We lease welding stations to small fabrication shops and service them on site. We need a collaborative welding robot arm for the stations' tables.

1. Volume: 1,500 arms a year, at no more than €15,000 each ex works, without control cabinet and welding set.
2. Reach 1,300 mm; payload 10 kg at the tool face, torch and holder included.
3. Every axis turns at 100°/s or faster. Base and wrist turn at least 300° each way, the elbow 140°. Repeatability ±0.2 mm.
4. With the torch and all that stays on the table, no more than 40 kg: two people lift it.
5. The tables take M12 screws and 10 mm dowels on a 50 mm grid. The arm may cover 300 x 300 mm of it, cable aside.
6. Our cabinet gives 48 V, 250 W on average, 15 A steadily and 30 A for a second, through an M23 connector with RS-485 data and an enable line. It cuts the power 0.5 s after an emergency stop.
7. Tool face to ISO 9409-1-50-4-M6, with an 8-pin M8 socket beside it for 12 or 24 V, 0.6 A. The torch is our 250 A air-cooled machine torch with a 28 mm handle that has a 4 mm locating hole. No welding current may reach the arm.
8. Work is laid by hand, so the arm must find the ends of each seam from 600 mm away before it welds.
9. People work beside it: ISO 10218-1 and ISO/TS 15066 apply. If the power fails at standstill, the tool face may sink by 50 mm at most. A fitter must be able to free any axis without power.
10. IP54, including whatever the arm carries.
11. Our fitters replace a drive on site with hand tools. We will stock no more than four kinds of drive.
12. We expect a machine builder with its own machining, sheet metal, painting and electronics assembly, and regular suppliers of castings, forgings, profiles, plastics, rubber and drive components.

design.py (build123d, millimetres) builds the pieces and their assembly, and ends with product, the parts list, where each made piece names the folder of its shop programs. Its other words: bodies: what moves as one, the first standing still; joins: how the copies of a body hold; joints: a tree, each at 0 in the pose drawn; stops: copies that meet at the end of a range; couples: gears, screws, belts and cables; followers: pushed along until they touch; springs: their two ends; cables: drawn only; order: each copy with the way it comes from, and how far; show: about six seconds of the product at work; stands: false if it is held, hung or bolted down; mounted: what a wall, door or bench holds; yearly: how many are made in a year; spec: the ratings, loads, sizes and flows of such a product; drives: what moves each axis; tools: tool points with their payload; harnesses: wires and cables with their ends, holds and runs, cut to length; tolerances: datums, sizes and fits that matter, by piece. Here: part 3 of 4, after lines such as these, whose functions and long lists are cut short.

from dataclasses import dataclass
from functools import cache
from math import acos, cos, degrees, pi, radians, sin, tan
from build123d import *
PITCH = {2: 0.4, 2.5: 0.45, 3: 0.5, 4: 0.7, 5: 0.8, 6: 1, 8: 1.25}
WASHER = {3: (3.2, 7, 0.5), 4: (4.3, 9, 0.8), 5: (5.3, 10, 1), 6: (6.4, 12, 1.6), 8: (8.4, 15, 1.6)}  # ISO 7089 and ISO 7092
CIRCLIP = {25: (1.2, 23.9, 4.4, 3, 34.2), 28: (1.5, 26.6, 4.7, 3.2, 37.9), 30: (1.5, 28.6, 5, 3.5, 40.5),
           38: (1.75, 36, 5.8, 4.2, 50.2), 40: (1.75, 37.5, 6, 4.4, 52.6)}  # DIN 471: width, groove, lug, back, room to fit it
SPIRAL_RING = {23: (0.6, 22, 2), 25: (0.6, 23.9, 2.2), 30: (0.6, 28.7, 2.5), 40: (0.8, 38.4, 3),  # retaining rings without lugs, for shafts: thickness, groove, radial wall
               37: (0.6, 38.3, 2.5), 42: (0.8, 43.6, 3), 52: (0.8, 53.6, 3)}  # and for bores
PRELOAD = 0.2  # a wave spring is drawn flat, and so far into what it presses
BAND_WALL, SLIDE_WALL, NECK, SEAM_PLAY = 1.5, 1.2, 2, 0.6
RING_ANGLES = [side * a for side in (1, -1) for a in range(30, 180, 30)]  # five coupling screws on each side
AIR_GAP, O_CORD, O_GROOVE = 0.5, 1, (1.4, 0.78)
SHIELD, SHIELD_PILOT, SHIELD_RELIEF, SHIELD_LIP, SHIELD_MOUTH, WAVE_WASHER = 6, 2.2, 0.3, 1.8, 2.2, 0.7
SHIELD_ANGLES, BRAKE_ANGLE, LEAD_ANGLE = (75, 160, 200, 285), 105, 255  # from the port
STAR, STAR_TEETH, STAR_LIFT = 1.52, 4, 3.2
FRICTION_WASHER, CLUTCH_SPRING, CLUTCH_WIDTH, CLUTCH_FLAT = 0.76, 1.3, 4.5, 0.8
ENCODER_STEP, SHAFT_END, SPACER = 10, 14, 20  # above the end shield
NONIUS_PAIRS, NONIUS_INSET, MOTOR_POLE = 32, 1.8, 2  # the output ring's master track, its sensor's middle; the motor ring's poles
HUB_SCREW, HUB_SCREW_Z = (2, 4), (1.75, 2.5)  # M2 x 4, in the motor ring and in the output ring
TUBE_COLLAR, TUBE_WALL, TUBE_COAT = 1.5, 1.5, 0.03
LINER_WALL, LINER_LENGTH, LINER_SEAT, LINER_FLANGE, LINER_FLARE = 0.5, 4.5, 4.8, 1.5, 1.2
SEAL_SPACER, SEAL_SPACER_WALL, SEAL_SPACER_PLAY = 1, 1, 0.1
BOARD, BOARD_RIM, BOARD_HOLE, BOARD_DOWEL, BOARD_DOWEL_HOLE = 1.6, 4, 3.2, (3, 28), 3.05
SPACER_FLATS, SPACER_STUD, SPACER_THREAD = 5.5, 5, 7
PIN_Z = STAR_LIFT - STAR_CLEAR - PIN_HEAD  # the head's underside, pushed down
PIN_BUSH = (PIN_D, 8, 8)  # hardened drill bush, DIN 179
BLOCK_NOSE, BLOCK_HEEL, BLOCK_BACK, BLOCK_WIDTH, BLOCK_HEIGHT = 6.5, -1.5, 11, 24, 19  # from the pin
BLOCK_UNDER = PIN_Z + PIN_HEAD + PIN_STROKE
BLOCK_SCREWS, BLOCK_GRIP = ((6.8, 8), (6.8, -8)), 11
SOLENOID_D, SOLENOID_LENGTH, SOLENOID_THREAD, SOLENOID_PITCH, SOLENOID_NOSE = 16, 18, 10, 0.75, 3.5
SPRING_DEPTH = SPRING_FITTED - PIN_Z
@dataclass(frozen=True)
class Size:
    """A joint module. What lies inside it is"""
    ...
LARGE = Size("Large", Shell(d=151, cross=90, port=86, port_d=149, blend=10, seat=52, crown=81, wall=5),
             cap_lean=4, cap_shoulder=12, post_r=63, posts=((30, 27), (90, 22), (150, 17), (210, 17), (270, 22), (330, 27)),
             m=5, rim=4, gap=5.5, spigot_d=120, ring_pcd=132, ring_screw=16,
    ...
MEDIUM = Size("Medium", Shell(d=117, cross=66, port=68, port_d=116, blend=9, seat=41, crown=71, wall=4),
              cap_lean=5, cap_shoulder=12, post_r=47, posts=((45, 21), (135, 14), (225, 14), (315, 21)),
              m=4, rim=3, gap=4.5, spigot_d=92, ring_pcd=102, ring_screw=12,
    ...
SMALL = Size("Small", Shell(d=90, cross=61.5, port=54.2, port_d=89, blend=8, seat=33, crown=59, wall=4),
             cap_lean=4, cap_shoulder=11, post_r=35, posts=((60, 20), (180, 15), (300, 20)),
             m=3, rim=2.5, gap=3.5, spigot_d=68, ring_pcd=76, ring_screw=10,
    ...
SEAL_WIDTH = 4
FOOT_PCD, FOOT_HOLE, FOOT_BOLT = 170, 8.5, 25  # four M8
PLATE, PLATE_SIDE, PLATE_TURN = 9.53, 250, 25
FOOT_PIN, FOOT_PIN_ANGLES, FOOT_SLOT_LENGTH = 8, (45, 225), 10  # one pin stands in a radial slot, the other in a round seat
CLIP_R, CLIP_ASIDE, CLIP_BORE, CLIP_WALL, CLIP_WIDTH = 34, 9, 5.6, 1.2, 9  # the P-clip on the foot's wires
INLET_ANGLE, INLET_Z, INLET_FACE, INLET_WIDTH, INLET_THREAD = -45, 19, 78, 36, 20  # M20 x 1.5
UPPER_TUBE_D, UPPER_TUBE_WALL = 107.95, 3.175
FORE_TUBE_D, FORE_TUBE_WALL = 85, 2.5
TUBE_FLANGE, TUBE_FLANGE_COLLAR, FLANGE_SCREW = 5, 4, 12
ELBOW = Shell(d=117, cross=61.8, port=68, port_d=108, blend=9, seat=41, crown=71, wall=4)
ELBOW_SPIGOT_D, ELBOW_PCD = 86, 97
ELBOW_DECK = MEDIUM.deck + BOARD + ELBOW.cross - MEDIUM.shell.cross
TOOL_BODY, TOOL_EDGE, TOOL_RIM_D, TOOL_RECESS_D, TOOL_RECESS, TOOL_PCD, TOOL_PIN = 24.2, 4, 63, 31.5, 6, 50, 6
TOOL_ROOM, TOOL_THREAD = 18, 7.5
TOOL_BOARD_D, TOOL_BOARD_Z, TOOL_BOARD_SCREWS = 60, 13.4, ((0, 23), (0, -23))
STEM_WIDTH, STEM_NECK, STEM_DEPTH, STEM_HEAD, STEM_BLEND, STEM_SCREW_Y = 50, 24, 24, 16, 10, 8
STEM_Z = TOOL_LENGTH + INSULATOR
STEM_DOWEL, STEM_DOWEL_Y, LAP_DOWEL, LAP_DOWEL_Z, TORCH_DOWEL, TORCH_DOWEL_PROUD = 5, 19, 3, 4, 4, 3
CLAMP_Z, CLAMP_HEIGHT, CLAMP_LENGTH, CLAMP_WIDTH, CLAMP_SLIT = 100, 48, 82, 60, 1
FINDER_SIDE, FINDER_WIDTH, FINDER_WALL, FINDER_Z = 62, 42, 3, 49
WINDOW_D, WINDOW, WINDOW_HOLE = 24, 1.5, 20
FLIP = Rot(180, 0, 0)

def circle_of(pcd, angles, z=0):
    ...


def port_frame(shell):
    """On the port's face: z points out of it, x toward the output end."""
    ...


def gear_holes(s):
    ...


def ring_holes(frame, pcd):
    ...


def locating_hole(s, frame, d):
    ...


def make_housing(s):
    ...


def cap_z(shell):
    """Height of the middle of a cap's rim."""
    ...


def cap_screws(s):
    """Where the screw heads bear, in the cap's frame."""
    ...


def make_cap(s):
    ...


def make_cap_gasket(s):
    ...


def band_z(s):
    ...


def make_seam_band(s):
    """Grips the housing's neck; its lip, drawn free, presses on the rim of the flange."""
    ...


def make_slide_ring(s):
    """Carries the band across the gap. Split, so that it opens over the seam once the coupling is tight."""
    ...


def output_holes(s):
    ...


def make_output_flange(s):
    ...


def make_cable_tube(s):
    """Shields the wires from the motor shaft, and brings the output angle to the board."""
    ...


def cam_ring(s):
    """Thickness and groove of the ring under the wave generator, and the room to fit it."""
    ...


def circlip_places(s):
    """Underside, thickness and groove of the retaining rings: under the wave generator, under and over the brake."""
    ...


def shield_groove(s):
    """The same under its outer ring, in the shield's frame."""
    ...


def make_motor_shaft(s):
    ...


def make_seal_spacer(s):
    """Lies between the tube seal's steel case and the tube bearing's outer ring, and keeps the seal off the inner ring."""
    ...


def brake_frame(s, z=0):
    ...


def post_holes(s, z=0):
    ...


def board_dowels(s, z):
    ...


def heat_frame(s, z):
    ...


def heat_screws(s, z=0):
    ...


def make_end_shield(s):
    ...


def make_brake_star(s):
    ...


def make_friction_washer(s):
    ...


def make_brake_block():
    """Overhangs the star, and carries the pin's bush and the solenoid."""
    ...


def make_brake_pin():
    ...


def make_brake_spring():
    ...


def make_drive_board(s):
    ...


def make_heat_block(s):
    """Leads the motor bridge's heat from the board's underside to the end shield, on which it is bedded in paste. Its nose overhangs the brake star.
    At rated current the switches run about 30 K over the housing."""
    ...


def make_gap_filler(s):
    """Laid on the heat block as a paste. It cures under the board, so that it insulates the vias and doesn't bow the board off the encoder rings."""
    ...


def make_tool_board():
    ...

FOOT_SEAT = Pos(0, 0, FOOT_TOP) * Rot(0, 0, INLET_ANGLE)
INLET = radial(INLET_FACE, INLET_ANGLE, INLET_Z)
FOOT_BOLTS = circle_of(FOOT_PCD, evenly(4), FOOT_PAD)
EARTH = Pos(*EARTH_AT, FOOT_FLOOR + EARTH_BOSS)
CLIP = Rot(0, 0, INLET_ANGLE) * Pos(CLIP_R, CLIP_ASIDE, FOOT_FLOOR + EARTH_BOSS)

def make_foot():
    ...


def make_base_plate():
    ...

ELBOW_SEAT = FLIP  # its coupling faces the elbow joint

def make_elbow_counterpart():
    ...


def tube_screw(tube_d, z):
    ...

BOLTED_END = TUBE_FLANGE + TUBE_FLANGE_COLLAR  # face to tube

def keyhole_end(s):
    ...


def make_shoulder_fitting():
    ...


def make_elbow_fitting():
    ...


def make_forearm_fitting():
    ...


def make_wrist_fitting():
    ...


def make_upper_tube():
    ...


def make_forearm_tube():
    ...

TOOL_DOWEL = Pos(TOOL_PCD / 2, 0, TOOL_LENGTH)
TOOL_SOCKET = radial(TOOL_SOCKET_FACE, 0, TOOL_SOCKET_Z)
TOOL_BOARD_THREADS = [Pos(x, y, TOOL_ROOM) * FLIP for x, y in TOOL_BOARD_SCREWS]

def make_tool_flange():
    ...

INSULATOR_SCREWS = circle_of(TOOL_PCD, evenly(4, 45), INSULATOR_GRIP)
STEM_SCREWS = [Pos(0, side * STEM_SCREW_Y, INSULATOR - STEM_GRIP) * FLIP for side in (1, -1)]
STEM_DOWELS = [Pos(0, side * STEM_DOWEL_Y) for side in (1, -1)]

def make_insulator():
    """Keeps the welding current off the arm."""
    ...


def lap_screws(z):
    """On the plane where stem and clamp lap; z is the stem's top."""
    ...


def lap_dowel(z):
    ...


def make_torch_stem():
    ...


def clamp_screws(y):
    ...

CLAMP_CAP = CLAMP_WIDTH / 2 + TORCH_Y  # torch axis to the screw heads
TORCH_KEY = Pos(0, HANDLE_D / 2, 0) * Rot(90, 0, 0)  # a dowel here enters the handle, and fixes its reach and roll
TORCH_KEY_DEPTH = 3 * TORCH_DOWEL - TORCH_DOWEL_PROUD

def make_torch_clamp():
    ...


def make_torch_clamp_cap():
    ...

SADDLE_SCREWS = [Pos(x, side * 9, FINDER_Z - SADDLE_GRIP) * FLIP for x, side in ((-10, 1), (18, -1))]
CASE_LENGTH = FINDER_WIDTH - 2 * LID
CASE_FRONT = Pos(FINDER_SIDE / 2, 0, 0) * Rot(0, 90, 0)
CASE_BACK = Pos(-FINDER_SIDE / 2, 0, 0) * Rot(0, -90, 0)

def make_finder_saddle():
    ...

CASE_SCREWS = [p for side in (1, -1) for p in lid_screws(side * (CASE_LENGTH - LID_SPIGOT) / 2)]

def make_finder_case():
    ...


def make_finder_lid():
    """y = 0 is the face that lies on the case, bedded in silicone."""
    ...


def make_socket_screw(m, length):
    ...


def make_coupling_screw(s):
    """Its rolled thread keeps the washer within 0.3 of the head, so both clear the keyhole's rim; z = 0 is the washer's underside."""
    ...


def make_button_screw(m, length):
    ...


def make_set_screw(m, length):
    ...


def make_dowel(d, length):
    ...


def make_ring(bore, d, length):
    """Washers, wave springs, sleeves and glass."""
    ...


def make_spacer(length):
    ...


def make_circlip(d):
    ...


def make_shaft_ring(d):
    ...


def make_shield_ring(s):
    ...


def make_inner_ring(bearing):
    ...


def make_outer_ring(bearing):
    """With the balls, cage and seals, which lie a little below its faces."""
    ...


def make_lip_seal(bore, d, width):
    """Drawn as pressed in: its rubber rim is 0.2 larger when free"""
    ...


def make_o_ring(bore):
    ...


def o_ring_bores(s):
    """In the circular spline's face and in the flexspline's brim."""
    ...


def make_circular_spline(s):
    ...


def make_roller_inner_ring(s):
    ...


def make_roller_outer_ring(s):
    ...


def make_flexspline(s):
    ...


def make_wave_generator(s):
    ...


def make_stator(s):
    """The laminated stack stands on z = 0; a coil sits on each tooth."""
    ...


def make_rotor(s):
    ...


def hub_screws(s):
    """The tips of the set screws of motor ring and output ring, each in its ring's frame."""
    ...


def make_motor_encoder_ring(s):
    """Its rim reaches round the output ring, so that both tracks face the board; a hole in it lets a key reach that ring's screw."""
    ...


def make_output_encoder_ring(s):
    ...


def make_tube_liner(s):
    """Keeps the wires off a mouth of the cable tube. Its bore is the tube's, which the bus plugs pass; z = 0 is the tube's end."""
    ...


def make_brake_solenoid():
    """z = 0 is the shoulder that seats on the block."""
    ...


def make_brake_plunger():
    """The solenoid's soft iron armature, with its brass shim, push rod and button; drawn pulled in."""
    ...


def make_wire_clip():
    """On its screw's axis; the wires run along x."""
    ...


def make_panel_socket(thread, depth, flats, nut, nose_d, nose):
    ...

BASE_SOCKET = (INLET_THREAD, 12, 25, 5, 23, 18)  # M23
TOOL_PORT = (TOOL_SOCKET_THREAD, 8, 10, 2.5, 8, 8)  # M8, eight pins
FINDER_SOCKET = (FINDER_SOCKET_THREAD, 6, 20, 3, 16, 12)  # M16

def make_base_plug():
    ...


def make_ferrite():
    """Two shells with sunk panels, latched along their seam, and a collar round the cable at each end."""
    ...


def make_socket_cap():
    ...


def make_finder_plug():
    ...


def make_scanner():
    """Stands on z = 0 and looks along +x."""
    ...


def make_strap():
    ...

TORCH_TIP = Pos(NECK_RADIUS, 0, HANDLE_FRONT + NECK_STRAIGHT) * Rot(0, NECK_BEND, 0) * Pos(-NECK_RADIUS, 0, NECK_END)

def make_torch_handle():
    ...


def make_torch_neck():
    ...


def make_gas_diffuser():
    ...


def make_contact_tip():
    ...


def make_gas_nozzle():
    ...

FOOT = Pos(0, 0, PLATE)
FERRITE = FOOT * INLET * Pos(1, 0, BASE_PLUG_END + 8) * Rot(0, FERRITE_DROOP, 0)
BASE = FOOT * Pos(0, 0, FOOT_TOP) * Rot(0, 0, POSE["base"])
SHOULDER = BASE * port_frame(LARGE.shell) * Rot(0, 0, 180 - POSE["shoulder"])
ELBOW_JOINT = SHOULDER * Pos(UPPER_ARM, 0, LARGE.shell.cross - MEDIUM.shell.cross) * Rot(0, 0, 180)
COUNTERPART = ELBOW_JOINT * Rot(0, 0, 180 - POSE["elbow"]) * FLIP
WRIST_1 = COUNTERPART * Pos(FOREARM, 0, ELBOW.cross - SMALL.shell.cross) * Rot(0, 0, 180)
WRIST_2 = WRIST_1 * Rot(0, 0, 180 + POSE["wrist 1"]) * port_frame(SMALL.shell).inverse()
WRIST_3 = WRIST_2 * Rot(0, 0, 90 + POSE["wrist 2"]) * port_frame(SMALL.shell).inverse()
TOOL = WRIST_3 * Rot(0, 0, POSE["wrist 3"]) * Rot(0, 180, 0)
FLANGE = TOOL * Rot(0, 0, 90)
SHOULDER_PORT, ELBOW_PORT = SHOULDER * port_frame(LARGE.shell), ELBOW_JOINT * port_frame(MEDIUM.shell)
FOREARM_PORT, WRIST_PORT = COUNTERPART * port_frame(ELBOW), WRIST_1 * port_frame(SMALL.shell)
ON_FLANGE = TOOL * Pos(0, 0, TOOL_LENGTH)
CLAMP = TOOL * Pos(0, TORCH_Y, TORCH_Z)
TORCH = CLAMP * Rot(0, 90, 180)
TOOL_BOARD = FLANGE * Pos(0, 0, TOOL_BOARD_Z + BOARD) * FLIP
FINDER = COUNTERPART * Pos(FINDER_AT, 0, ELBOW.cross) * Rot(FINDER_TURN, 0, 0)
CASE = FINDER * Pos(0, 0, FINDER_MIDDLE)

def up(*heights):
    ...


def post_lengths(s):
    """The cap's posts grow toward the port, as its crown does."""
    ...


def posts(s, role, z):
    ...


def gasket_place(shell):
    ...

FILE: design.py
@cache
def layout(s):
    """The places of a joint's pieces, by what they turn with."""
    clips, screw_top = [z for z, *_ in circlip_places(s)], Pos(0, 0, HUB_SCREW[1])
    heat = [heat_frame(s, s.deck)] if s.cooled else []
    return {
        "case": {"housing": up(0), "cap": up(cap_z(s.shell)), "cap gasket": [gasket_place(s.shell)],
                 "Cap screw": [Pos(0, 0, cap_z(s.shell)) * p for p in cap_screws(s)],
                 "seam band": up(band_z(s)), "slide ring": up(s.rim + SEAM_PLAY),
                 "flexspline": up(0), "roller outer ring": up(0), "brim O-ring": up(s.seat_z - O_GROOVE[1] / 2),
                 "gear screw": [Pos(0, 0, s.race_z + 1 - s.seat_z) * p for p in gear_holes(s)],
                 "shaft seal": up(s.seat_z), "front bearing outer": up(s.bearing_z), "stator": up(s.stack_z),
                 "rear bearing outer": up(s.rear_z), "wave washer": up(s.front_floor - PRELOAD), "end shield": up(s.shield_z),
                 "shield retaining ring": up(s.shield_z + shield_groove(s)[0]), "shield screw": circle_of(s.gear_pcd, SHIELD_ANGLES, s.deck),
                 "heat block": heat, "gap filler": [p * Pos(0, 0, BLOCK_HEIGHT) for p in heat],
                 "Heat block screw": [p * screw for p in heat for screw in heat_screws(s, BLOCK_GRIP)],
                 "Brake block": [brake_frame(s, s.deck)], "Brake screw": [brake_frame(s, s.deck + BLOCK_GRIP) * Pos(*p) for p in BLOCK_SCREWS],
                 "Brake spring": [brake_frame(s, s.deck - SPRING_DEPTH)], "Brake bush": [brake_frame(s, s.deck + BLOCK_UNDER)],
                 "Brake solenoid": [brake_frame(s, s.deck + BLOCK_HEIGHT)], "Board dowel": board_dowels(s, s.shield_z + 0.5),
                 "Board spacer": post_holes(s, s.deck), "drive board": up(s.board_z),
                 **{role: posts(s, role, s.board_z + BOARD) for role in post_lengths(s)}},
        "output": {"output flange": up(0), "cable tube": up(0), "circular spline": up(0), "roller inner ring": up(0),
                   "spline O-ring": up(s.gear_z + O_GROOVE[1] / 2), "output screw": [p * FLIP for p in output_holes(s)],
                   "coupling screw": circle_of(s.ring_pcd, RING_ANGLES, s.rim), "locating screw": [locating_place(s)],
                   "tube bearing inner": up(s.steady_z), "tube liner": [Pos(0, 0, s.tube_end), Pos(0, 0, -TUBE_COLLAR) * FLIP],
                   "output encoder ring": up(s.deck + SHAFT_END), "Output ring screw": [Pos(0, 0, s.deck + SHAFT_END) * hub_screws(s)[1] * screw_top]},
        "rotor": {"motor shaft": up(0), "wave generator": up(0), "cam circlip": up(clips[0]), "rotor": up(s.stack_z),
                  "front bearing inner": up(s.bearing_z), "rear bearing inner": up(s.rear_z), "brake circlip": up(*clips[1:]),
                  "shaft retaining ring": up(s.rear_top), "friction washer": up(s.star_z - FRICTION_WASHER, s.star_z + STAR),
                  "clutch spring": up(s.star_z + STAR + FRICTION_WASHER - PRELOAD), "tube seal": up(s.tube_seal_z),
                  "seal spacer": up(s.steady_z - SEAL_SPACER), "tube bearing outer": up(s.steady_z), "motor encoder ring": up(s.deck + ENCODER_STEP),
                  "Motor ring screw": [Pos(0, 0, s.deck + ENCODER_STEP) * hub_screws(s)[0] * screw_top]},
        "star": {"brake star": [Pos(0, 0, s.star_z) * Rot(0, 0, BRAKE_ANGLE + 180 / STAR_TEETH)]},
        "pin": {"Brake pin": [brake_frame(s, s.deck + PIN_Z)]},
        "plunger": {"Brake plunger": [brake_frame(s, s.deck + BLOCK_HEIGHT)]}}


def locating_place(s):
    return locating_hole(s, Pos(), s.spigot_d - 4 + 2 * s.locating_screw)


@dataclass(frozen=True, eq=False)
class Joint:
    name: str
    size: Size
    frame: Location  # of its housing
    output: Location  # of its output flange, on the neighbouring link
    link: str  # the link that the housing belongs to
    neighbour: str

    def places(self, role):
        part = next(part for part, roles in layout(self.size).items() if role in roles)
        frame = self.output if part == "output" else self.frame
        if role in ("motor encoder ring", "Motor ring screw"):  # turned so that its key hole faces the output ring's screw
            frame = self.output * Rot(0, 0, 180)
        return [frame * p for p in layout(self.size)[part][role]]

    def copies(self, *roles):
        """Roles in capitals are one piece in all three sizes."""
        names = []
        for role in roles:
            shared, count = role[0].isupper(), len(self.places(role))
            before = sum(len(j.places(role)) for j in JOINTS[:JOINTS.index(self)] if shared or j.size is self.size)
            names += numbered(role if shared else f"{self.size.name} {role}", count, before + 1)
        return names

    def __call__(self, role, k=0):
        return self.copies(role)[k]


def numbered(name, count, first=1):
    return [f"{name}-{first + k}" for k in range(count)]


LINKS = ["foot", "shoulder link", "upper arm", "forearm", "wrist 1 link", "wrist 2 link", "tool"]
JOINTS = [Joint("base", LARGE, BASE, FOOT * FOOT_SEAT, "shoulder link", "foot"),
          Joint("shoulder", LARGE, SHOULDER, BASE * port_frame(LARGE.shell), "upper arm", "shoulder link"),
          Joint("elbow", MEDIUM, ELBOW_JOINT, COUNTERPART * ELBOW_SEAT, "upper arm", "forearm"),
          Joint("wrist 1", SMALL, WRIST_1, WRIST_2 * port_frame(SMALL.shell), "forearm", "wrist 1 link"),
          Joint("wrist 2", SMALL, WRIST_2, WRIST_3 * port_frame(SMALL.shell), "wrist 1 link", "wrist 2 link"),
          Joint("wrist 3", SMALL, WRIST_3, FLANGE * FLIP, "wrist 2 link", "tool")]


def fitted(size, role, piece):
    """The piece in its places in each joint of that size, or in all joints."""
    return [place * piece for joint in JOINTS if size in (None, joint.size) for place in joint.places(role)]


def make_wave_washer(s):
    return make_ring(s.bearing[2] - 6, s.bearing[2] - 0.4, WAVE_WASHER + PRELOAD)


def make_clutch_spring(s):
    return make_ring(s.shaft_d + 0.4, s.shaft_d + 7, CLUTCH_SPRING + PRELOAD)


TUBE_SCREWS = [SHOULDER_PORT * tube_screw(UPPER_TUBE_D, BOLTED_END), ELBOW_PORT * tube_screw(UPPER_TUBE_D, keyhole_end(MEDIUM)),
               FOREARM_PORT * tube_screw(FORE_TUBE_D, BOLTED_END), WRIST_PORT * tube_screw(FORE_TUBE_D, keyhole_end(SMALL))]

if __name__ == "__main__":
    assembly = Compound(children=[
        Rot(0, 0, PLATE_TURN) * make_base_plate(),  # Base plate-1
        *[p * make_dowel(FOOT_PIN, 2 * FOOT_PIN) for p in circle_of(FOOT_PCD, FOOT_PIN_ANGLES)],  # Foot dowel
        FOOT * make_foot(),  # Foot-1
        *[FOOT * p * make_ring(*WASHER[8]) for p in FOOT_BOLTS],  # Foot washer
        *[FOOT * p * Pos(0, 0, WASHER[8][2]) * make_socket_screw(8, FOOT_BOLT) for p in FOOT_BOLTS],  # Foot bolt
        FOOT * INLET * make_panel_socket(*BASE_SOCKET),  # Base socket-1
        FOOT * INLET * make_base_plug(),  # Base plug-1
        FERRITE * make_ferrite(),  # Cable ferrite-1
        FOOT * EARTH * Pos(0, 0, 0.8) * make_socket_screw(4, 6),  # Earth screw-1
        FOOT * CLIP * make_wire_clip(),  # Wire clip-1
        FOOT * CLIP * Pos(0, 0, 2 * CLIP_WALL) * make_socket_screw(4, 8),  # Clip screw-1
        *fitted(LARGE, "housing", make_housing(LARGE)),  # Large housing
        *fitted(LARGE, "cap", make_cap(LARGE)),  # Large cap
        *fitted(LARGE, "cap gasket", make_cap_gasket(LARGE)),  # Large cap gasket
        *fitted(LARGE, "seam band", make_seam_band(LARGE)),  # Large seam band
        *fitted(LARGE, "slide ring", make_slide_ring(LARGE)),  # Large slide ring
        *fitted(LARGE, "output flange", make_output_flange(LARGE)),  # Large output flange
        *fitted(LARGE, "cable tube", make_cable_tube(LARGE)),  # Large cable tube
        *fitted(LARGE, "tube liner", make_tube_liner(LARGE)),  # Large tube liner
        *fitted(LARGE, "output screw", make_socket_screw(LARGE.m, LARGE.out_screw)),  # Large output screw
        *fitted(LARGE, "coupling screw", make_coupling_screw(LARGE)),  # Large coupling screw
        *fitted(LARGE, "locating screw", make_set_screw(LARGE.m, LARGE.locating_screw)),  # Large locating screw
        *fitted(LARGE, "circular spline", make_circular_spline(LARGE)),  # Large circular spline
        *fitted(LARGE, "roller inner ring", make_roller_inner_ring(LARGE)),  # Large roller inner ring
        *fitted(LARGE, "roller outer ring", make_roller_outer_ring(LARGE)),  # Large roller outer ring
        *fitted(LARGE, "flexspline", make_flexspline(LARGE)),  # Large flexspline
        *fitted(LARGE, "wave generator", make_wave_generator(LARGE)),  # Large wave generator
        *fitted(LARGE, "spline O-ring", make_o_ring(o_ring_bores(LARGE)[0])),  # Large spline O-ring
        *fitted(LARGE, "brim O-ring", make_o_ring(o_ring_bores(LARGE)[1])),  # Large brim O-ring
        *fitted(LARGE, "gear screw", make_socket_screw(LARGE.m, LARGE.gear_screw)),  # Large gear screw

        *fitted(LARGE, "cam circlip", make_circlip(LARGE.cam_bore)),  # Large cam circlip
        *fitted(LARGE, "shaft seal", make_lip_seal(LARGE.shaft_d, LARGE.seal_d, SEAL_WIDTH)),  # Large shaft seal
        *fitted(LARGE, "front bearing inner", make_inner_ring(LARGE.bearing)),  # Large front bearing inner
        *fitted(LARGE, "front bearing outer", make_outer_ring(LARGE.bearing)),  # Large front bearing outer
        *fitted(LARGE, "motor shaft", make_motor_shaft(LARGE)),  # Large motor shaft
        *fitted(LARGE, "rotor", make_rotor(LARGE)),  # Large rotor
        *fitted(LARGE, "stator", make_stator(LARGE)),  # Large stator
        *fitted(LARGE, "rear bearing inner", make_inner_ring(LARGE.bearing)),  # Large rear bearing inner
        *fitted(LARGE, "rear bearing outer", make_outer_ring(LARGE.bearing)),  # Large rear bearing outer
        *fitted(LARGE, "wave washer", make_wave_washer(LARGE)),  # Large wave washer
        *fitted(LARGE, "end shield", make_end_shield(LARGE)),  # Large end shield
        *fitted(LARGE, "shield retaining ring", make_shield_ring(LARGE)),  # Large shield retaining ring
        *fitted(LARGE, "shaft retaining ring", make_shaft_ring(LARGE.shaft_d)),  # Large shaft retaining ring
        *fitted(LARGE, "shield screw", make_socket_screw(LARGE.shield_m, LARGE.shield_screw)),  # Large shield screw
        *fitted(LARGE, "brake circlip", make_circlip(LARGE.shaft_d)),  # Large brake circlip
        *fitted(LARGE, "friction washer", make_friction_washer(LARGE)),  # Large friction washer
        *fitted(LARGE, "brake star", make_brake_star(LARGE)),  # Large brake star
        *fitted(LARGE, "clutch spring", make_clutch_spring(LARGE)),  # Large clutch spring
        *fitted(LARGE, "tube seal", make_lip_seal(LARGE.tube_d, LARGE.steady[2], LARGE.tube_seal)),  # Large tube seal
        *fitted(LARGE, "seal spacer", make_seal_spacer(LARGE)),  # Large seal spacer
        *fitted(LARGE, "tube bearing inner", make_inner_ring(LARGE.steady)),  # Large tube bearing inner
        *fitted(LARGE, "tube bearing outer", make_outer_ring(LARGE.steady)),  # Large tube bearing outer
        *fitted(LARGE, "motor encoder ring", make_motor_encoder_ring(LARGE)),  # Large motor encoder ring
        *fitted(LARGE, "output encoder ring", make_output_encoder_ring(LARGE)),  # Large output encoder ring
        *fitted(LARGE, "heat block", make_heat_block(LARGE)),  # Large heat block
        *fitted(LARGE, "gap filler", make_gap_filler(LARGE)),  # Large gap filler
        *fitted(LARGE, "drive board", make_drive_board(LARGE)),  # Large drive board
        *fitted(LARGE, "long post", make_spacer(post_lengths(LARGE)["long post"])),  # Large long post
        *fitted(LARGE, "middle post", make_spacer(post_lengths(LARGE)["middle post"])),  # Large middle post
        *fitted(LARGE, "short post", make_spacer(post_lengths(LARGE)["short post"])),  # Large short post
        *fitted(MEDIUM, "housing", make_housing(MEDIUM)),  # Medium housing
        *fitted(MEDIUM, "cap", make_cap(MEDIUM)),  # Medium cap
        *fitted(MEDIUM, "cap gasket", make_cap_gasket(MEDIUM)),  # Medium cap gasket
        *fitted(MEDIUM, "seam band", make_seam_band(MEDIUM)),  # Medium seam band
        *fitted(MEDIUM, "slide ring", make_slide_ring(MEDIUM)),  # Medium slide ring
        *fitted(MEDIUM, "output flange", make_output_flange(MEDIUM)),  # Medium output flange
        *fitted(MEDIUM, "cable tube", make_cable_tube(MEDIUM)),  # Medium cable tube
        *fitted(MEDIUM, "tube liner", make_tube_liner(MEDIUM)),  # Medium tube liner
        *fitted(MEDIUM, "output screw", make_socket_screw(MEDIUM.m, MEDIUM.out_screw)),  # Medium output screw
        *fitted(MEDIUM, "coupling screw", make_coupling_screw(MEDIUM)),  # Medium coupling screw
        *fitted(MEDIUM, "locating screw", make_set_screw(MEDIUM.m, MEDIUM.locating_screw)),  # Medium locating screw
        *fitted(MEDIUM, "circular spline", make_circular_spline(MEDIUM)),  # Medium circular spline
        *fitted(MEDIUM, "roller inner ring", make_roller_inner_ring(MEDIUM)),  # Medium roller inner ring
        *fitted(MEDIUM, "roller outer ring", make_roller_outer_ring(MEDIUM)),  # Medium roller outer ring
        *fitted(MEDIUM, "flexspline", make_flexspline(MEDIUM)),  # Medium flexspline
        *fitted(MEDIUM, "wave generator", make_wave_generator(MEDIUM)),  # Medium wave generator
        *fitted(MEDIUM, "spline O-ring", make_o_ring(o_ring_bores(MEDIUM)[0])),  # Medium spline O-ring
        *fitted(MEDIUM, "brim O-ring", make_o_ring(o_ring_bores(MEDIUM)[1])),  # Medium brim O-ring
        *fitted(MEDIUM, "gear screw", make_socket_screw(MEDIUM.m, MEDIUM.gear_screw)),  # Medium gear screw
        *fitted(MEDIUM, "cam circlip", make_circlip(MEDIUM.cam_bore)),  # Medium cam circlip
        *fitted(MEDIUM, "shaft seal", make_lip_seal(MEDIUM.shaft_d, MEDIUM.seal_d, SEAL_WIDTH)),  # Medium shaft seal
        *fitted(MEDIUM, "front bearing inner", make_inner_ring(MEDIUM.bearing)),  # Medium front bearing inner
        *fitted(MEDIUM, "front bearing outer", make_outer_ring(MEDIUM.bearing)),  # Medium front bearing outer
        *fitted(MEDIUM, "motor shaft", make_motor_shaft(MEDIUM)),  # Medium motor shaft
        *fitted(MEDIUM, "rotor", make_rotor(MEDIUM)),  # Medium rotor
        *fitted(MEDIUM, "stator", make_stator(MEDIUM)),  # Medium stator
        *fitted(MEDIUM, "rear bearing inner", make_inner_ring(MEDIUM.bearing)),  # Medium rear bearing inner
        *fitted(MEDIUM, "rear bearing outer", make_outer_ring(MEDIUM.bearing)),  # Medium rear bearing outer
        *fitted(MEDIUM, "wave washer", make_wave_washer(MEDIUM)),  # Medium wave washer
        *fitted(MEDIUM, "end shield", make_end_shield(MEDIUM)),  # Medium end shield
        *fitted(MEDIUM, "shield retaining ring", make_shield_ring(MEDIUM)),  # Medium shield retaining ring
        *fitted(MEDIUM, "shaft retaining ring", make_shaft_ring(MEDIUM.shaft_d)),  # Medium shaft retaining ring
        *fitted(MEDIUM, "shield screw", make_socket_screw(MEDIUM.shield_m, MEDIUM.shield_screw)),  # Medium shield screw
        *fitted(MEDIUM, "brake circlip", make_circlip(MEDIUM.shaft_d)),  # Medium brake circlip
        *fitted(MEDIUM, "friction washer", make_friction_washer(MEDIUM)),  # Medium friction washer
        *fitted(MEDIUM, "brake star", make_brake_star(MEDIUM)),  # Medium brake star
        *fitted(MEDIUM, "clutch spring", make_clutch_spring(MEDIUM)),  # Medium clutch spring
        *fitted(MEDIUM, "tube seal", make_lip_seal(MEDIUM.tube_d, MEDIUM.steady[2], MEDIUM.tube_seal)),  # Medium tube seal
        *fitted(MEDIUM, "seal spacer", make_seal_spacer(MEDIUM)),  # Medium seal spacer
        *fitted(MEDIUM, "tube bearing inner", make_inner_ring(MEDIUM.steady)),  # Medium tube bearing inner
        *fitted(MEDIUM, "tube bearing outer", make_outer_ring(MEDIUM.steady)),  # Medium tube bearing outer
        *fitted(MEDIUM, "motor encoder ring", make_motor_encoder_ring(MEDIUM)),  # Medium motor encoder ring
        *fitted(MEDIUM, "output encoder ring", make_output_encoder_ring(MEDIUM)),  # Medium output encoder ring
        *fitted(MEDIUM, "heat block", make_heat_block(MEDIUM)),  # Medium heat block
        *fitted(MEDIUM, "gap filler", make_gap_filler(MEDIUM)),  # Medium gap filler
        *fitted(MEDIUM, "drive board", make_drive_board(MEDIUM)),  # Medium drive board
        *fitted(MEDIUM, "long post", make_spacer(post_lengths(MEDIUM)["long post"])),  # Medium long post
        *fitted(MEDIUM, "short post", make_spacer(post_lengths(MEDIUM)["short post"])),  # Medium short post
        *fitted(SMALL, "housing", make_housing(SMALL)),  # Small housing
        *fitted(SMALL, "cap", make_cap(SMALL)),  # Small cap
        *fitted(SMALL, "cap gasket", make_cap_gasket(SMALL)),  # Small cap gasket
        *fitted(SMALL, "seam band", make_seam_band(SMALL)),  # Small seam band
        *fitted(SMALL, "slide ring", make_slide_ring(SMALL)),  # Small slide ring
        *fitted(SMALL, "output flange", make_output_flange(SMALL)),  # Small output flange
        *fitted(SMALL, "cable tube", make_cable_tube(SMALL)),  # Small cable tube
        *fitted(SMALL, "tube liner", make_tube_liner(SMALL)),  # Small tube liner
        *fitted(SMALL, "output screw", make_socket_screw(SMALL.m, SMALL.out_screw)),  # Small output screw
        *fitted(SMALL, "coupling screw", make_coupling_screw(SMALL)),  # Small coupling screw
        *fitted(SMALL, "locating screw", make_set_screw(SMALL.m, SMALL.locating_screw)),  # Small locating screw
        *fitted(SMALL, "circular spline", make_circular_spline(SMALL)),  # Small circular spline
        *fitted(SMALL, "roller inner ring", make_roller_inner_ring(SMALL)),  # Small roller inner ring
        *fitted(SMALL, "roller outer ring", make_roller_outer_ring(SMALL)),  # Small roller outer ring
        *fitted(SMALL, "flexspline", make_flexspline(SMALL)),  # Small flexspline
        *fitted(SMALL, "wave generator", make_wave_generator(SMALL)),  # Small wave generator
        *fitted(SMALL, "spline O-ring", make_o_ring(o_ring_bores(SMALL)[0])),  # Small spline O-ring
        *fitted(SMALL, "brim O-ring", make_o_ring(o_ring_bores(SMALL)[1])),  # Small brim O-ring
        *fitted(SMALL, "gear screw", make_socket_screw(SMALL.m, SMALL.gear_screw)),  # Small gear screw
        *fitted(SMALL, "cam circlip", make_shaft_ring(SMALL.cam_bore)),  # Small cam circlip
        *fitted(SMALL, "shaft seal", make_lip_seal(SMALL.shaft_d, SMALL.seal_d, SEAL_WIDTH)),  # Small shaft seal
        *fitted(SMALL, "front bearing inner", make_inner_ring(SMALL.bearing)),  # Small front bearing inner
        *fitted(SMALL, "front bearing outer", make_outer_ring(SMALL.bearing)),  # Small front bearing outer
        *fitted(SMALL, "motor shaft", make_motor_shaft(SMALL)),  # Small motor shaft
        *fitted(SMALL, "rotor", make_rotor(SMALL)),  # Small rotor
        *fitted(SMALL, "stator", make_stator(SMALL)),  # Small stator
        *fitted(SMALL, "rear bearing inner", make_inner_ring(SMALL.bearing)),  # Small rear bearing inner
        *fitted(SMALL, "rear bearing outer", make_outer_ring(SMALL.bearing)),  # Small rear bearing outer
        *fitted(SMALL, "wave washer", make_wave_washer(SMALL)),  # Small wave washer
        *fitted(SMALL, "end shield", make_end_shield(SMALL)),  # Small end shield
        *fitted(SMALL, "shield retaining ring", make_shield_ring(SMALL)),  # Small shield retaining ring
        *fitted(SMALL, "shaft retaining ring", make_shaft_ring(SMALL.shaft_d)),  # Small shaft retaining ring
        *fitted(SMALL, "shield screw", make_socket_screw(SMALL.shield_m, SMALL.shield_screw)),  # Small shield screw
        *fitted(SMALL, "brake circlip", make_circlip(SMALL.shaft_d)),  # Small brake circlip
        *fitted(SMALL, "friction washer", make_friction_washer(SMALL)),  # Small friction washer
        *fitted(SMALL, "brake star", make_brake_star(SMALL)),  # Small brake star
        *fitted(SMALL, "clutch spring", make_clutch_spring(SMALL)),  # Small clutch spring
        *fitted(SMALL, "tube seal", make_lip_seal(SMALL.tube_d, SMALL.steady[2], SMALL.tube_seal)),  # Small tube seal
        *fitted(SMALL, "seal spacer", make_seal_spacer(SMALL)),  # Small seal spacer
        *fitted(SMALL, "tube bearing inner", make_inner_ring(SMALL.steady)),  # Small tube bearing inner
        *fitted(SMALL, "tube bearing outer", make_outer_ring(SMALL.steady)),  # Small tube bearing outer
        *fitted(SMALL, "motor encoder ring", make_motor_encoder_ring(SMALL)),  # Small motor encoder ring
        *fitted(SMALL, "output encoder ring", make_output_encoder_ring(SMALL)),  # Small output encoder ring
        *fitted(SMALL, "drive board", make_drive_board(SMALL)),  # Small drive board
        *fitted(SMALL, "long post", make_spacer(post_lengths(SMALL)["long post"])),  # Small long post
        *fitted(SMALL, "short post", make_spacer(post_lengths(SMALL)["short post"])),  # Small short post
        *fitted(None, "Brake block", make_brake_block()),  # Brake block
        *fitted(None, "Brake screw", make_socket_screw(3, 16)),  # Brake screw
        *fitted(None, "Brake pin", make_brake_pin()),  # Brake pin
        *fitted(None, "Brake spring", make_brake_spring()),  # Brake spring
        *fitted(None, "Brake solenoid", make_brake_solenoid()),  # Brake solenoid
        *fitted(None, "Brake plunger", make_brake_plunger()),  # Brake plunger
        *fitted(None, "Brake bush", make_ring(*PIN_BUSH)),  # Brake bush
        *fitted(None, "Heat block screw", make_socket_screw(3, 16)),  # Heat block screw
        *fitted(None, "Motor ring screw", make_set_screw(*HUB_SCREW)),  # Motor ring screw
        *fitted(None, "Output ring screw", make_set_screw(*HUB_SCREW)),  # Output ring screw
        *fitted(None, "Board dowel", make_dowel(*BOARD_DOWEL)),  # Board dowel
        *fitted(None, "Board spacer", make_spacer(SPACER)),  # Board spacer
        *fitted(None, "Cap screw", make_button_screw(3, 8)),  # Cap screw
        SHOULDER_PORT * make_shoulder_fitting(),  # Shoulder fitting-1
        *[p * Pos(0, 0, LARGE.rim) * make_socket_screw(5, FLANGE_SCREW) for p in ring_holes(SHOULDER_PORT, LARGE.ring_pcd)],  # Upper arm screw
        SHOULDER_PORT * locating_place(LARGE) * make_set_screw(LARGE.m, LARGE.locating_screw),  # Large locating screw-3
        SHOULDER_PORT * Pos(0, 0, BOLTED_END) * make_upper_tube(),  # Upper tube-1
        ELBOW_PORT * make_elbow_fitting(),  # Elbow fitting-1
        *[p * Pos(0, 0, MEDIUM.rim) * make_coupling_screw(MEDIUM) for p in ring_holes(ELBOW_PORT, MEDIUM.ring_pcd)],  # Medium coupling screw
        ELBOW_PORT * locating_place(MEDIUM) * make_set_screw(MEDIUM.m, MEDIUM.locating_screw),  # Medium locating screw-2
        ELBOW_PORT * Pos(0, 0, MEDIUM.rim + SEAM_PLAY) * make_slide_ring(MEDIUM),  # Medium slide ring-2
        ELBOW_PORT * Pos(0, 0, band_z(MEDIUM)) * make_seam_band(MEDIUM),  # Medium seam band-2
        COUNTERPART * make_elbow_counterpart(),  # Elbow counterpart-1
        *[COUNTERPART * p * make_spacer(SPACER) for p in post_holes(MEDIUM, ELBOW_DECK)],  # Counterpart spacer
        *[COUNTERPART * p * make_spacer(post_lengths(MEDIUM)["long post"]) for p in posts(MEDIUM, "long post", ELBOW_DECK + SPACER)],  # Medium long post
        *[COUNTERPART * p * make_spacer(post_lengths(MEDIUM)["short post"]) for p in posts(MEDIUM, "short post", ELBOW_DECK + SPACER)],  # Medium short post
        COUNTERPART * gasket_place(ELBOW) * make_cap_gasket(MEDIUM),  # Medium cap gasket-2
        COUNTERPART * Pos(0, 0, cap_z(ELBOW)) * make_cap(MEDIUM),  # Medium cap-2
        *[COUNTERPART * Pos(0, 0, cap_z(ELBOW)) * p * make_button_screw(3, 8) for p in cap_screws(MEDIUM)],  # Counterpart cap screw
        FOREARM_PORT * make_forearm_fitting(),  # Forearm fitting-1
        *[p * Pos(0, 0, TUBE_FLANGE) * make_socket_screw(4, FLANGE_SCREW) for p in ring_holes(FOREARM_PORT, ELBOW_PCD)],  # Forearm screw
        FOREARM_PORT * Pos(0, 0, BOLTED_END) * make_forearm_tube(),  # Forearm tube-1
        WRIST_PORT * make_wrist_fitting(),  # Wrist fitting-1
        *[p * Pos(0, 0, SMALL.rim) * make_coupling_screw(SMALL) for p in ring_holes(WRIST_PORT, SMALL.ring_pcd)],  # Small coupling screw
        WRIST_PORT * locating_place(SMALL) * make_set_screw(SMALL.m, SMALL.locating_screw),  # Small locating screw-4
        WRIST_PORT * Pos(0, 0, SMALL.rim + SEAM_PLAY) * make_slide_ring(SMALL),  # Small slide ring-4
        WRIST_PORT * Pos(0, 0, band_z(SMALL)) * make_seam_band(SMALL),  # Small seam band-4
        *[p * Pos(0, 0, -0.3) * make_set_screw(4, 8) for p in TUBE_SCREWS],  # Tube screw
        FLANGE * make_tool_flange(),  # Tool flange-1
        FLANGE * TOOL_SOCKET * make_panel_socket(*TOOL_PORT),  # Tool socket-1
        FLANGE * TOOL_SOCKET * make_socket_cap(),  # Tool socket cap-1
        *[FLANGE * p * make_ring(3.2, 6, TOOL_ROOM - TOOL_BOARD_Z - BOARD) for p in TOOL_BOARD_THREADS],  # Tool board sleeve
        TOOL_BOARD * make_tool_board(),  # Tool board-1
        *[TOOL_BOARD * Pos(x, y, BOARD) * make_button_screw(3, 10) for x, y in TOOL_BOARD_SCREWS],  # Tool board screw
        FLANGE * TOOL_DOWEL * Pos(0, 0, -TOOL_PIN) * make_dowel(TOOL_PIN, 2 * TOOL_PIN),  # Tool dowel-1
        ON_FLANGE * make_insulator(),  # Insulator-1
        *[ON_FLANGE * p * make_ring(*WASHER[6]) for p in INSULATOR_SCREWS + STEM_SCREWS],  # Holder washer
        *[ON_FLANGE * p * Pos(0, 0, WASHER[6][2]) * make_socket_screw(6, 12) for p in INSULATOR_SCREWS],  # Insulator screw
        TOOL * Pos(0, 0, STEM_Z) * make_torch_stem(),  # Torch stem-1
        *[ON_FLANGE * p * Pos(0, 0, WASHER[6][2]) * make_socket_screw(6, 20) for p in STEM_SCREWS],  # Stem screw
        *[TOOL * Pos(0, 0, STEM_Z - STEM_DOWEL - 1) * p * make_dowel(STEM_DOWEL, 2 * STEM_DOWEL + 2) for p in STEM_DOWELS],  # Stem dowel
        TOOL * lap_dowel(CLAMP_Z) * Pos(0, 0, -2 * LAP_DOWEL) * make_dowel(LAP_DOWEL, 4 * LAP_DOWEL),  # Lap dowel-1
        CLAMP * TORCH_KEY * Pos(0, 0, -TORCH_KEY_DEPTH) * make_dowel(TORCH_DOWEL, 3 * TORCH_DOWEL),  # Torch dowel-1
        CLAMP * make_torch_clamp(),  # Torch clamp-1
        *[TOOL * p * Pos(0, 0, STEM_DEPTH / 2) * make_socket_screw(5, 20) for p in lap_screws(CLAMP_Z)],  # Lap screw
        CLAMP * make_torch_clamp_cap(),  # Torch clamp cap-1
        *[CLAMP * p * make_socket_screw(5, 25) for p in clamp_screws(-CLAMP_CAP)],  # Clamp screw
        TORCH * make_torch_handle(),  # Torch handle-1
        TORCH * make_torch_neck(),  # Torch neck-1
        TORCH * TORCH_TIP * make_gas_diffuser(),  # Gas diffuser-1
        TORCH * TORCH_TIP * make_contact_tip(),  # Contact tip-1
        TORCH * TORCH_TIP * make_gas_nozzle(),  # Gas nozzle-1
        FINDER * make_finder_saddle(),  # Finder saddle-1
        FINDER * make_strap(),  # Finder strap-1
        *[FINDER * p * make_socket_screw(3, 12) for p in SADDLE_SCREWS],  # Saddle screw
        CASE * make_finder_case(),  # Finder case-1
        FINDER * Pos(0, 0, FINDER_Z + FINDER_WALL) * make_scanner(),  # Laser scanner-1
        CASE * CASE_FRONT * Pos(0, 0, -WINDOW) * make_ring(0, WINDOW_D - 0.4, WINDOW),  # Finder window-1
        *[CASE * Rot(0, 0, a) * Pos(0, CASE_LENGTH / 2, 0) * make_finder_lid() for a in (0, 180)],  # Finder lid
        *[CASE * p * make_button_screw(2.5, 8) for p in CASE_SCREWS],  # Lid screw
        CASE * CASE_BACK * make_panel_socket(*FINDER_SOCKET),  # Finder socket-1
        CASE * CASE_BACK * make_finder_plug(),  # Finder plug-1
    ])


# ================================================================ parts list
def at(frame, x=0, y=0, z=0):
    return [round(c, 3) for c in (frame * Pos(x, y, z)).position]


def way(frame, x=0, y=0, z=1):
    return [round(c, 6) for c in ((frame * Pos(x, y, z)).position - frame.position).normalized()]


def made(name, material, finish, **more):
    return {name: {"folder": name.lower().replace(" ", "_"), "material": material, "finish": finish, **more}}


def bought(name, what, **more):
    return {name: {"bought": what, **more}}


def thread(place, d, start, end, male=False, pitch=0):
    return {"male": male, "d": d, "pitch": pitch or PITCH[d], "from": at(place, z=start), "to": at(place, z=end)}


def spacer(name, length):
    return bought(name, f"hexagon spacer M3x{length}, male-female", material="brass", finish="nickel",
                  threads=[thread(Pos(), 3, 0, -SPACER_STUD, male=True), thread(Pos(), 3, length, length - SPACER_THREAD)])


GREY, BLUE, BRIGHT = "#66686b paint", "#9cc4dc plastic", "aluminium"
CAST, WROUGHT, EXTRUDED = "aluminium A356", "aluminium 6061-T6", "aluminium 6063-T6"
CATALOGUE = {  # grams of circular spline, inner ring, outer ring, flexspline, wave generator; of stator and rotor; motor's rating
    "Large": ((440, 960, 900, 190, 400), (1060, 370), "115 x 25, 48 V, 3.9 N m at 20 A rms, 12 N m peak, 2400 rpm, 16.7 V peak at 1000 rpm"),
    "Medium": ((170, 420, 440, 105, 175), (520, 180), "94 x 17, 48 V, 2.0 N m at 15 A rms, 6 N m peak, 3400 rpm, 11.4 V peak at 1000 rpm"),
    "Small": ((62, 190, 210, 56, 50), (190, 65), "68 x 13, 48 V, 0.6 N m at 5 A rms, 1.9 N m peak, 3500 rpm, 10.3 V peak at 1000 rpm")}


def joint_pieces(s):
    n, (gear_grams, motor_grams, rating) = s.name, CATALOGUE[s.name]
    gear, motor = f"strain wave reducer {'SHF' if s is SMALL else 'SHG'}-{s.gear}-100 with its output bearing", f"frameless servo motor {rating}"
    steel, rubber = {"material": "steel", "finish": "steel"}, {"material": "rubber NBR", "finish": "black rubber"}
    clip = {"material": "spring steel", "finish": "blackened steel", "flexible": True}
    ring, bore = {"material": "aluminium", "finish": "blackened steel"}, s.tube_d - 2 * TUBE_WALL
    pieces = {
        **made(f"{n} housing", CAST, GREY), **made(f"{n} cap", "PP", BLUE), **made(f"{n} cap gasket", "foam", "black rubber"),
        **made(f"{n} seam band", "rubber NBR", "black rubber"), **made(f"{n} slide ring", "acetal (POM)", "light grey plastic", flexible=True),
        **made(f"{n} output flange", WROUGHT, BRIGHT), **made(f"{n} cable tube", WROUGHT, BRIGHT), **made(f"{n} motor shaft", "steel C45", "steel"),
        **made(f"{n} end shield", WROUGHT, BRIGHT), **made(f"{n} brake star", "spring steel", "blackened steel"),
        **made(f"{n} friction washer", "phosphor bronze", "bronze"), **made(f"{n} drive board", "FR4", "green"), **made(f"{n} seal spacer", WROUGHT, BRIGHT),
        **bought(f"{n} output screw", f"ISO4762 M{s.m}x{s.out_screw}"), **bought(f"{n} gear screw", f"ISO4762 M{s.m}x{s.gear_screw}"),
        **bought(f"{n} coupling screw", f"hexagon head screw with captive washer, ISO 10644 M{s.m}x{s.ring_screw} 10.9", material="steel", finish="zinc steel",
                 threads=[thread(Pos(), s.m, -2 * PITCH[s.m], WASHER[s.m][2] - s.ring_screw, male=True)]),
        **bought(f"{n} locating screw", f"ISO4026 M{s.m}x{s.locating_screw}"), **bought(f"{n} shield screw", f"ISO4762 M{s.shield_m}x{s.shield_screw}"),
        **bought(f"{n} tube liner", f"thin-walled flanged cable bush {bore:g}x{bore + 2 * LINER_WALL:g}x{LINER_LENGTH + LINER_FLANGE:g}", material="PA6", finish="white plastic"),
        **bought(f"{n} shaft retaining ring", f"single-turn spiral retaining ring for a {s.shaft_d} shaft, {SPIRAL_RING[s.shaft_d][0]} thick", **clip),
        **bought(f"{n} shield retaining ring", f"single-turn spiral retaining ring for a {s.bearing[2]} bore, {SPIRAL_RING[s.bearing[2]][0]} thick", **clip),
        **bought(f"{n} spline O-ring", f"ORING {o_ring_bores(s)[0]}x{O_CORD}"), **bought(f"{n} brim O-ring", f"ORING {o_ring_bores(s)[1]}x{O_CORD}"),
        **bought(f"{n} cam circlip", f"single-turn spiral retaining ring for a {s.cam_bore} shaft, {cam_ring(s)[0]} thick" if s.cam_bore in SPIRAL_RING
                 else f"circlip DIN 471 {s.cam_bore}x{cam_ring(s)[0]}", **clip),
        **bought(f"{n} brake circlip", f"circlip DIN 471 {s.shaft_d}x{CIRCLIP[s.shaft_d][0]}", **clip),
        **bought(f"{n} wave washer", f"wave spring washer for a {s.bearing[2]} bore, 1.6 free, 60 N fitted", **clip),
        **bought(f"{n} clutch spring", f"nested wave spring for a {s.shaft_d} shaft, 3 free, {s.clutch} N fitted", **clip),
        **bought(f"{n} shaft seal", f"radial shaft seal {s.shaft_d}x{s.seal_d}x{SEAL_WIDTH} NBR", **rubber),
        **bought(f"{n} tube seal", f"radial shaft seal {s.tube_d}x{s.steady[2]}x{s.tube_seal} NBR, steel-cased", **rubber),
        **bought(f"{n} stator", motor, material="steel", finish="copper", grams=motor_grams[0]),
        **bought(f"{n} rotor", motor, material="steel", finish="nickel", grams=motor_grams[1]),
        **bought(f"{n} motor encoder ring", f"magnetic encoder ring, {s.motor_pairs} pairs of {MOTOR_POLE} mm poles and an index, on a set-screw hub, bore {s.shaft_d - 1}",
                 **ring, threads=[thread(hub_screws(s)[0], HUB_SCREW[0], 0, 7.5)]),
        **bought(f"{n} output encoder ring", f"absolute nonius encoder ring, {NONIUS_PAIRS}/{NONIUS_PAIRS - 1} pairs of {s.pole} mm poles, on a set-screw hub, bore {s.tube_d}",
                 **ring, threads=[thread(hub_screws(s)[1], HUB_SCREW[0], 0, 7)])}
    if s.cooled:
        pieces |= made(f"{n} heat block", EXTRUDED, BRIGHT)
        pieces |= bought(f"{n} gap filler", "thermal gap filler, two-part, cured in place, insulating, 3.6 W/mK", material="silicone", finish="#6f9fd8 plastic")
    for role, length in post_lengths(s).items():
        pieces |= spacer(f"{n} {role}", length)
    for role, grams in zip(("circular spline", "roller inner ring", "roller outer ring", "flexspline", "wave generator"), gear_grams):
        pieces |= bought(f"{n} {role}", gear, grams=grams, **steel)
    pieces[f"{n} roller inner ring"]["threads"] = [thread(p, s.m, s.race_z, s.out_screw + 1.5) for p in output_holes(s)]
    for role, (number, *sizes) in (("front", s.bearing), ("rear", s.bearing), ("tube", s.steady)):
        for side in ("inner", "outer"):
            pieces |= bought(f"{n} {role} bearing {side}", f"ball bearing {number}-2RS {'x'.join(map(str, sizes))}", **steel)
    return pieces


TORCH_UNIT = "MIG machine torch, 250 A, air-cooled, with a locating hole and its hose"
BRAKE_OHMS = 80
SOLENOID_UNIT = f"tubular push solenoid 16 x 18 with hand button and residual shim, {BRAKE_OHMS} ohm: 3.6 N at 2.5 mm on 48 V for 0.1 s, holds 7 N on 12 V 1.8 W"
# All screws, spacers and solenoids go in with thread-locker, save the cap screws and the earth screw
PIECES = {
    **joint_pieces(LARGE), **joint_pieces(MEDIUM), **joint_pieces(SMALL),
    **made("Foot", CAST, BRIGHT), **bought("Foot bolt", f"ISO4762 M8x{FOOT_BOLT}", finish="zinc steel"), **bought("Earth screw", "ISO4762 M4x6"),
    **made("Base plate", "mild steel S235", "#24406e paint"), **bought("Foot dowel", "ISO2338 8x16"), **bought("Foot washer", "small washer ISO 7092 M8", material="steel", finish="zinc steel"),
    **bought("Cable ferrite", "clip-on ferrite for a 9 mm cable", material="PA6", finish="#cfc8b8 plastic", grams=70),
    **bought("Base socket", "M23 panel socket with leads, 11 pins and earth, 8 A a pin", material="brass", finish="nickel", grams=55,
             threads=[thread(Pos(), INLET_THREAD, 0, -BASE_SOCKET[1], True, 1.5), thread(Pos(), 23, 7, 18, True, 1)]),
    **bought("Base plug", "M23 plug of the arm cable", material="zinc", finish="dark grey plastic", grams=110, threads=[thread(Pos(), 23, 7, 18, pitch=1)]),
    **made("Brake block", EXTRUDED, BRIGHT), **made("Brake pin", "steel C45", "steel"), **made("Brake spring", "spring steel", "steel"),
    **bought("Brake screw", "ISO4762 M3x16"), **bought("Cap screw", "ISO7380 M3x8", finish="zinc steel"),
    **bought("Counterpart cap screw", "ISO7380 M3x8", finish="zinc steel"),
    **bought("Brake solenoid", SOLENOID_UNIT, material="steel", finish="zinc steel", grams=21,
             threads=[thread(Pos(), SOLENOID_THREAD, 0, -SOLENOID_NOSE, True, SOLENOID_PITCH)]),
    **bought("Brake plunger", SOLENOID_UNIT, material="steel", finish="nickel", grams=4),
    **bought("Brake bush", "hardened and ground drill bush DIN 179 A 5x8x8", material="steel", finish="steel"),
    **bought("Motor ring screw", "ISO4026 M2x4"), **bought("Output ring screw", "ISO4026 M2x4"), **bought("Board dowel", "ISO2338 3x28"),
    **bought("Wire clip", "P-clip for a 6 mm bundle", material="PA6", finish="white plastic", flexible=True), **bought("Clip screw", "ISO4762 M4x8"),
    **spacer("Board spacer", SPACER), **spacer("Counterpart spacer", SPACER), **bought("Heat block screw", "ISO4762 M3x16"),
    **made("Shoulder fitting", WROUGHT, BRIGHT), **made("Elbow fitting", WROUGHT, BRIGHT), **made("Upper tube", WROUGHT, BRIGHT),
    **made("Forearm fitting", WROUGHT, BRIGHT), **made("Wrist fitting", WROUGHT, BRIGHT), **made("Forearm tube", WROUGHT, BRIGHT),
    **made("Elbow counterpart", CAST, GREY),
    **bought("Upper arm screw", f"ISO4762 M5x{FLANGE_SCREW}", finish="zinc steel"), **bought("Forearm screw", f"ISO4762 M4x{FLANGE_SCREW}", finish="zinc steel"),
    **bought("Tube screw", "ISO4026 M4x8"),
    **made("Tool flange", WROUGHT, BRIGHT), **made("Tool board", "FR4", "green"),
    **bought("Tool socket", "M8 panel socket, 8 pins", material="brass", finish="nickel", grams=6,
             threads=[thread(Pos(), 8, 0, -TOOL_PORT[1], True, 1), thread(Pos(), 8, TOOL_PORT[3], TOOL_PORT[5], True, 1)]),
    **bought("Tool socket cap", "M8 screw cap for a socket", material="brass", finish="nickel", grams=3, threads=[thread(Pos(), 8, TOOL_PORT[3], TOOL_PORT[5], pitch=1)]),
    **bought("Tool board sleeve", "spacer sleeve 3.2x6x3", material="PA6", finish="white plastic"), **bought("Tool board screw", "ISO7380 M3x10"),
    **bought("Tool dowel", "ISO2338 6x12"), **bought("Holder washer", "ISO7089 M6"), **made("Insulator", "phenolic laminate", "#5a2320 plastic"),
    **made("Torch stem", WROUGHT, BRIGHT), **made("Torch clamp", WROUGHT, BRIGHT), **made("Torch clamp cap", WROUGHT, BRIGHT),
    **bought("Insulator screw", "ISO4762 M6x12"), **bought("Stem screw", "ISO4762 M6x20"), **bought("Lap screw", "ISO4762 M5x20"), **bought("Clamp screw", "ISO4762 M5x25"),
    **bought("Stem dowel", "ISO2338 5x12"), **bought("Lap dowel", "ISO2338 3x12"), **bought("Torch dowel", "ISO2338 4x12"),
    **bought("Torch handle", TORCH_UNIT, material="PA6-GF30", finish="black plastic", grams=260),
    **bought("Torch neck", TORCH_UNIT, material="brass", finish="chrome", grams=170),
    **bought("Gas diffuser", TORCH_UNIT, material="brass", finish="brass", grams=24),
    **bought("Contact tip", TORCH_UNIT, material="copper", finish="copper", grams=17),
    **bought("Gas nozzle", TORCH_UNIT, material="copper", finish="copper", grams=37),
    **made("Finder saddle", EXTRUDED, BRIGHT), **made("Finder case", EXTRUDED, "dark grey paint"), **made("Finder lid", WROUGHT, BRIGHT),
    **bought("Finder strap", "worm-drive hose clip 80-100 x 9", material="stainless steel", finish="blackened steel", flexible=True, grams=28),
    **bought("Laser scanner", "line laser scanner module, 400 to 900 mm range, 24 V 3 W", material="aluminium", finish="black plastic", grams=70,
             threads=[thread(Pos(p.position.X, p.position.Y), 3, 0, 7.5) for p in SADDLE_SCREWS]),
    **bought("Finder window", "protective glass disc 23.6 x 1.5", material="glass", finish="clear"),
    **bought("Saddle screw", "ISO4762 M3x12"), **bought("Lid screw", "ISO7380 M2.5x8", finish="blackened steel"),

    **bought("Finder socket", "M16 panel socket, 4 pins", material="brass", finish="nickel", grams=18,
             threads=[thread(Pos(), 16, 0, -FINDER_SOCKET[1], True, 1), thread(Pos(), 16, 4, FINDER_SOCKET[5], True, 0.75)]),
    **bought("Finder plug", "M16 plug with hood, 4 pins", material="PA6", finish="black plastic", grams=40, threads=[thread(Pos(), 16, 4, FINDER_SOCKET[5], pitch=0.75)])}

# ================================================================ links and what joins them
ELBOW_PORT_SCREWS, WRIST_PORT_SCREWS = numbered("Medium coupling screw", 10, 11), numbered("Small coupling screw", 10, 31)
COUNTERPART_POSTS = numbered("Medium long post", 2, 3) + numbered("Medium short post", 2, 3)
TORCH_PARTS = ["Torch handle-1", "Torch neck-1", "Gas diffuser-1", "Contact tip-1", "Gas nozzle-1"]


def bodies():
    found = {link: [] for link in LINKS}
    found["foot"] += ["Base plate-1", *numbered("Foot dowel", 2), "Foot-1", *numbered("Foot washer", 4), *numbered("Foot bolt", 4),
                      "Base socket-1", "Base plug-1", "Cable ferrite-1", "Earth screw-1", "Wire clip-1", "Clip screw-1"]
    found["upper arm"] += ["Shoulder fitting-1", *numbered("Upper arm screw", 10), "Large locating screw-3", "Upper tube-1", "Elbow fitting-1",
                           *ELBOW_PORT_SCREWS, "Medium locating screw-2", "Medium slide ring-2", "Medium seam band-2", *numbered("Tube screw", 2)]
    found["forearm"] += ["Elbow counterpart-1", *numbered("Counterpart spacer", 4), *COUNTERPART_POSTS, "Medium cap gasket-2", "Medium cap-2",
                         *numbered("Counterpart cap screw", 4), "Forearm fitting-1", *numbered("Forearm screw", 10), "Forearm tube-1", "Wrist fitting-1",
                         *WRIST_PORT_SCREWS, "Small locating screw-4", "Small slide ring-4", "Small seam band-4", *numbered("Tube screw", 2, 3),
                         "Finder saddle-1", "Finder strap-1", *numbered("Saddle screw", 2), "Finder case-1", "Laser scanner-1", "Finder window-1",
                         *numbered("Finder lid", 2), *numbered("Lid screw", 12), "Finder socket-1", "Finder plug-1"]
    found["tool"] += ["Tool flange-1", "Tool socket-1", "Tool socket cap-1", *numbered("Tool board sleeve", 2), "Tool board-1", *numbered("Tool board screw", 2),
                      "Tool dowel-1", "Insulator-1", *numbered("Insulator screw", 4), "Torch stem-1", *numbered("Stem screw", 2), "Torch clamp-1",
                      *numbered("Holder washer", 6), *numbered("Lap screw", 2), "Torch clamp cap-1", *numbered("Clamp screw", 4), *TORCH_PARTS,
                      *numbered("Stem dowel", 2), "Lap dowel-1", "Torch dowel-1"]
    for j in JOINTS:
        for part, body in (("case", j.link), ("output", j.neighbour), ("rotor", f"{j.name} rotor"), ("star", f"{j.name} brake star"),
                           ("pin", f"{j.name} brake pin"), ("plunger", f"{j.name} brake plunger")):
            found.setdefault(body, []).extend(j.copies(*layout(j.size)[part]))
    return found


def joint_joins(j):
    return [[copy, j(b), how] for a, b, how in (
        ("stator", "housing", "glue"), ("shaft seal", "housing", "press"), ("Brake bush", "Brake block", "press"),
        ("rotor", "motor shaft", "glue"), ("front bearing inner", "motor shaft", "press"), ("rear bearing inner", "motor shaft", "press"),
        ("tube seal", "motor shaft", "press"), ("tube bearing outer", "motor shaft", "press"),
        ("cable tube", "output flange", "glue"), ("tube liner", "cable tube", "glue"), ("Board dowel", "end shield", "press"),
        ("gap filler", "heat block", "glue")) for copy in j.copies(a)]


def sense(j):
    """Shoulder and elbow count forward, against their housings' z."""
    return -1 if j.name in ("shoulder", "elbow") else 1
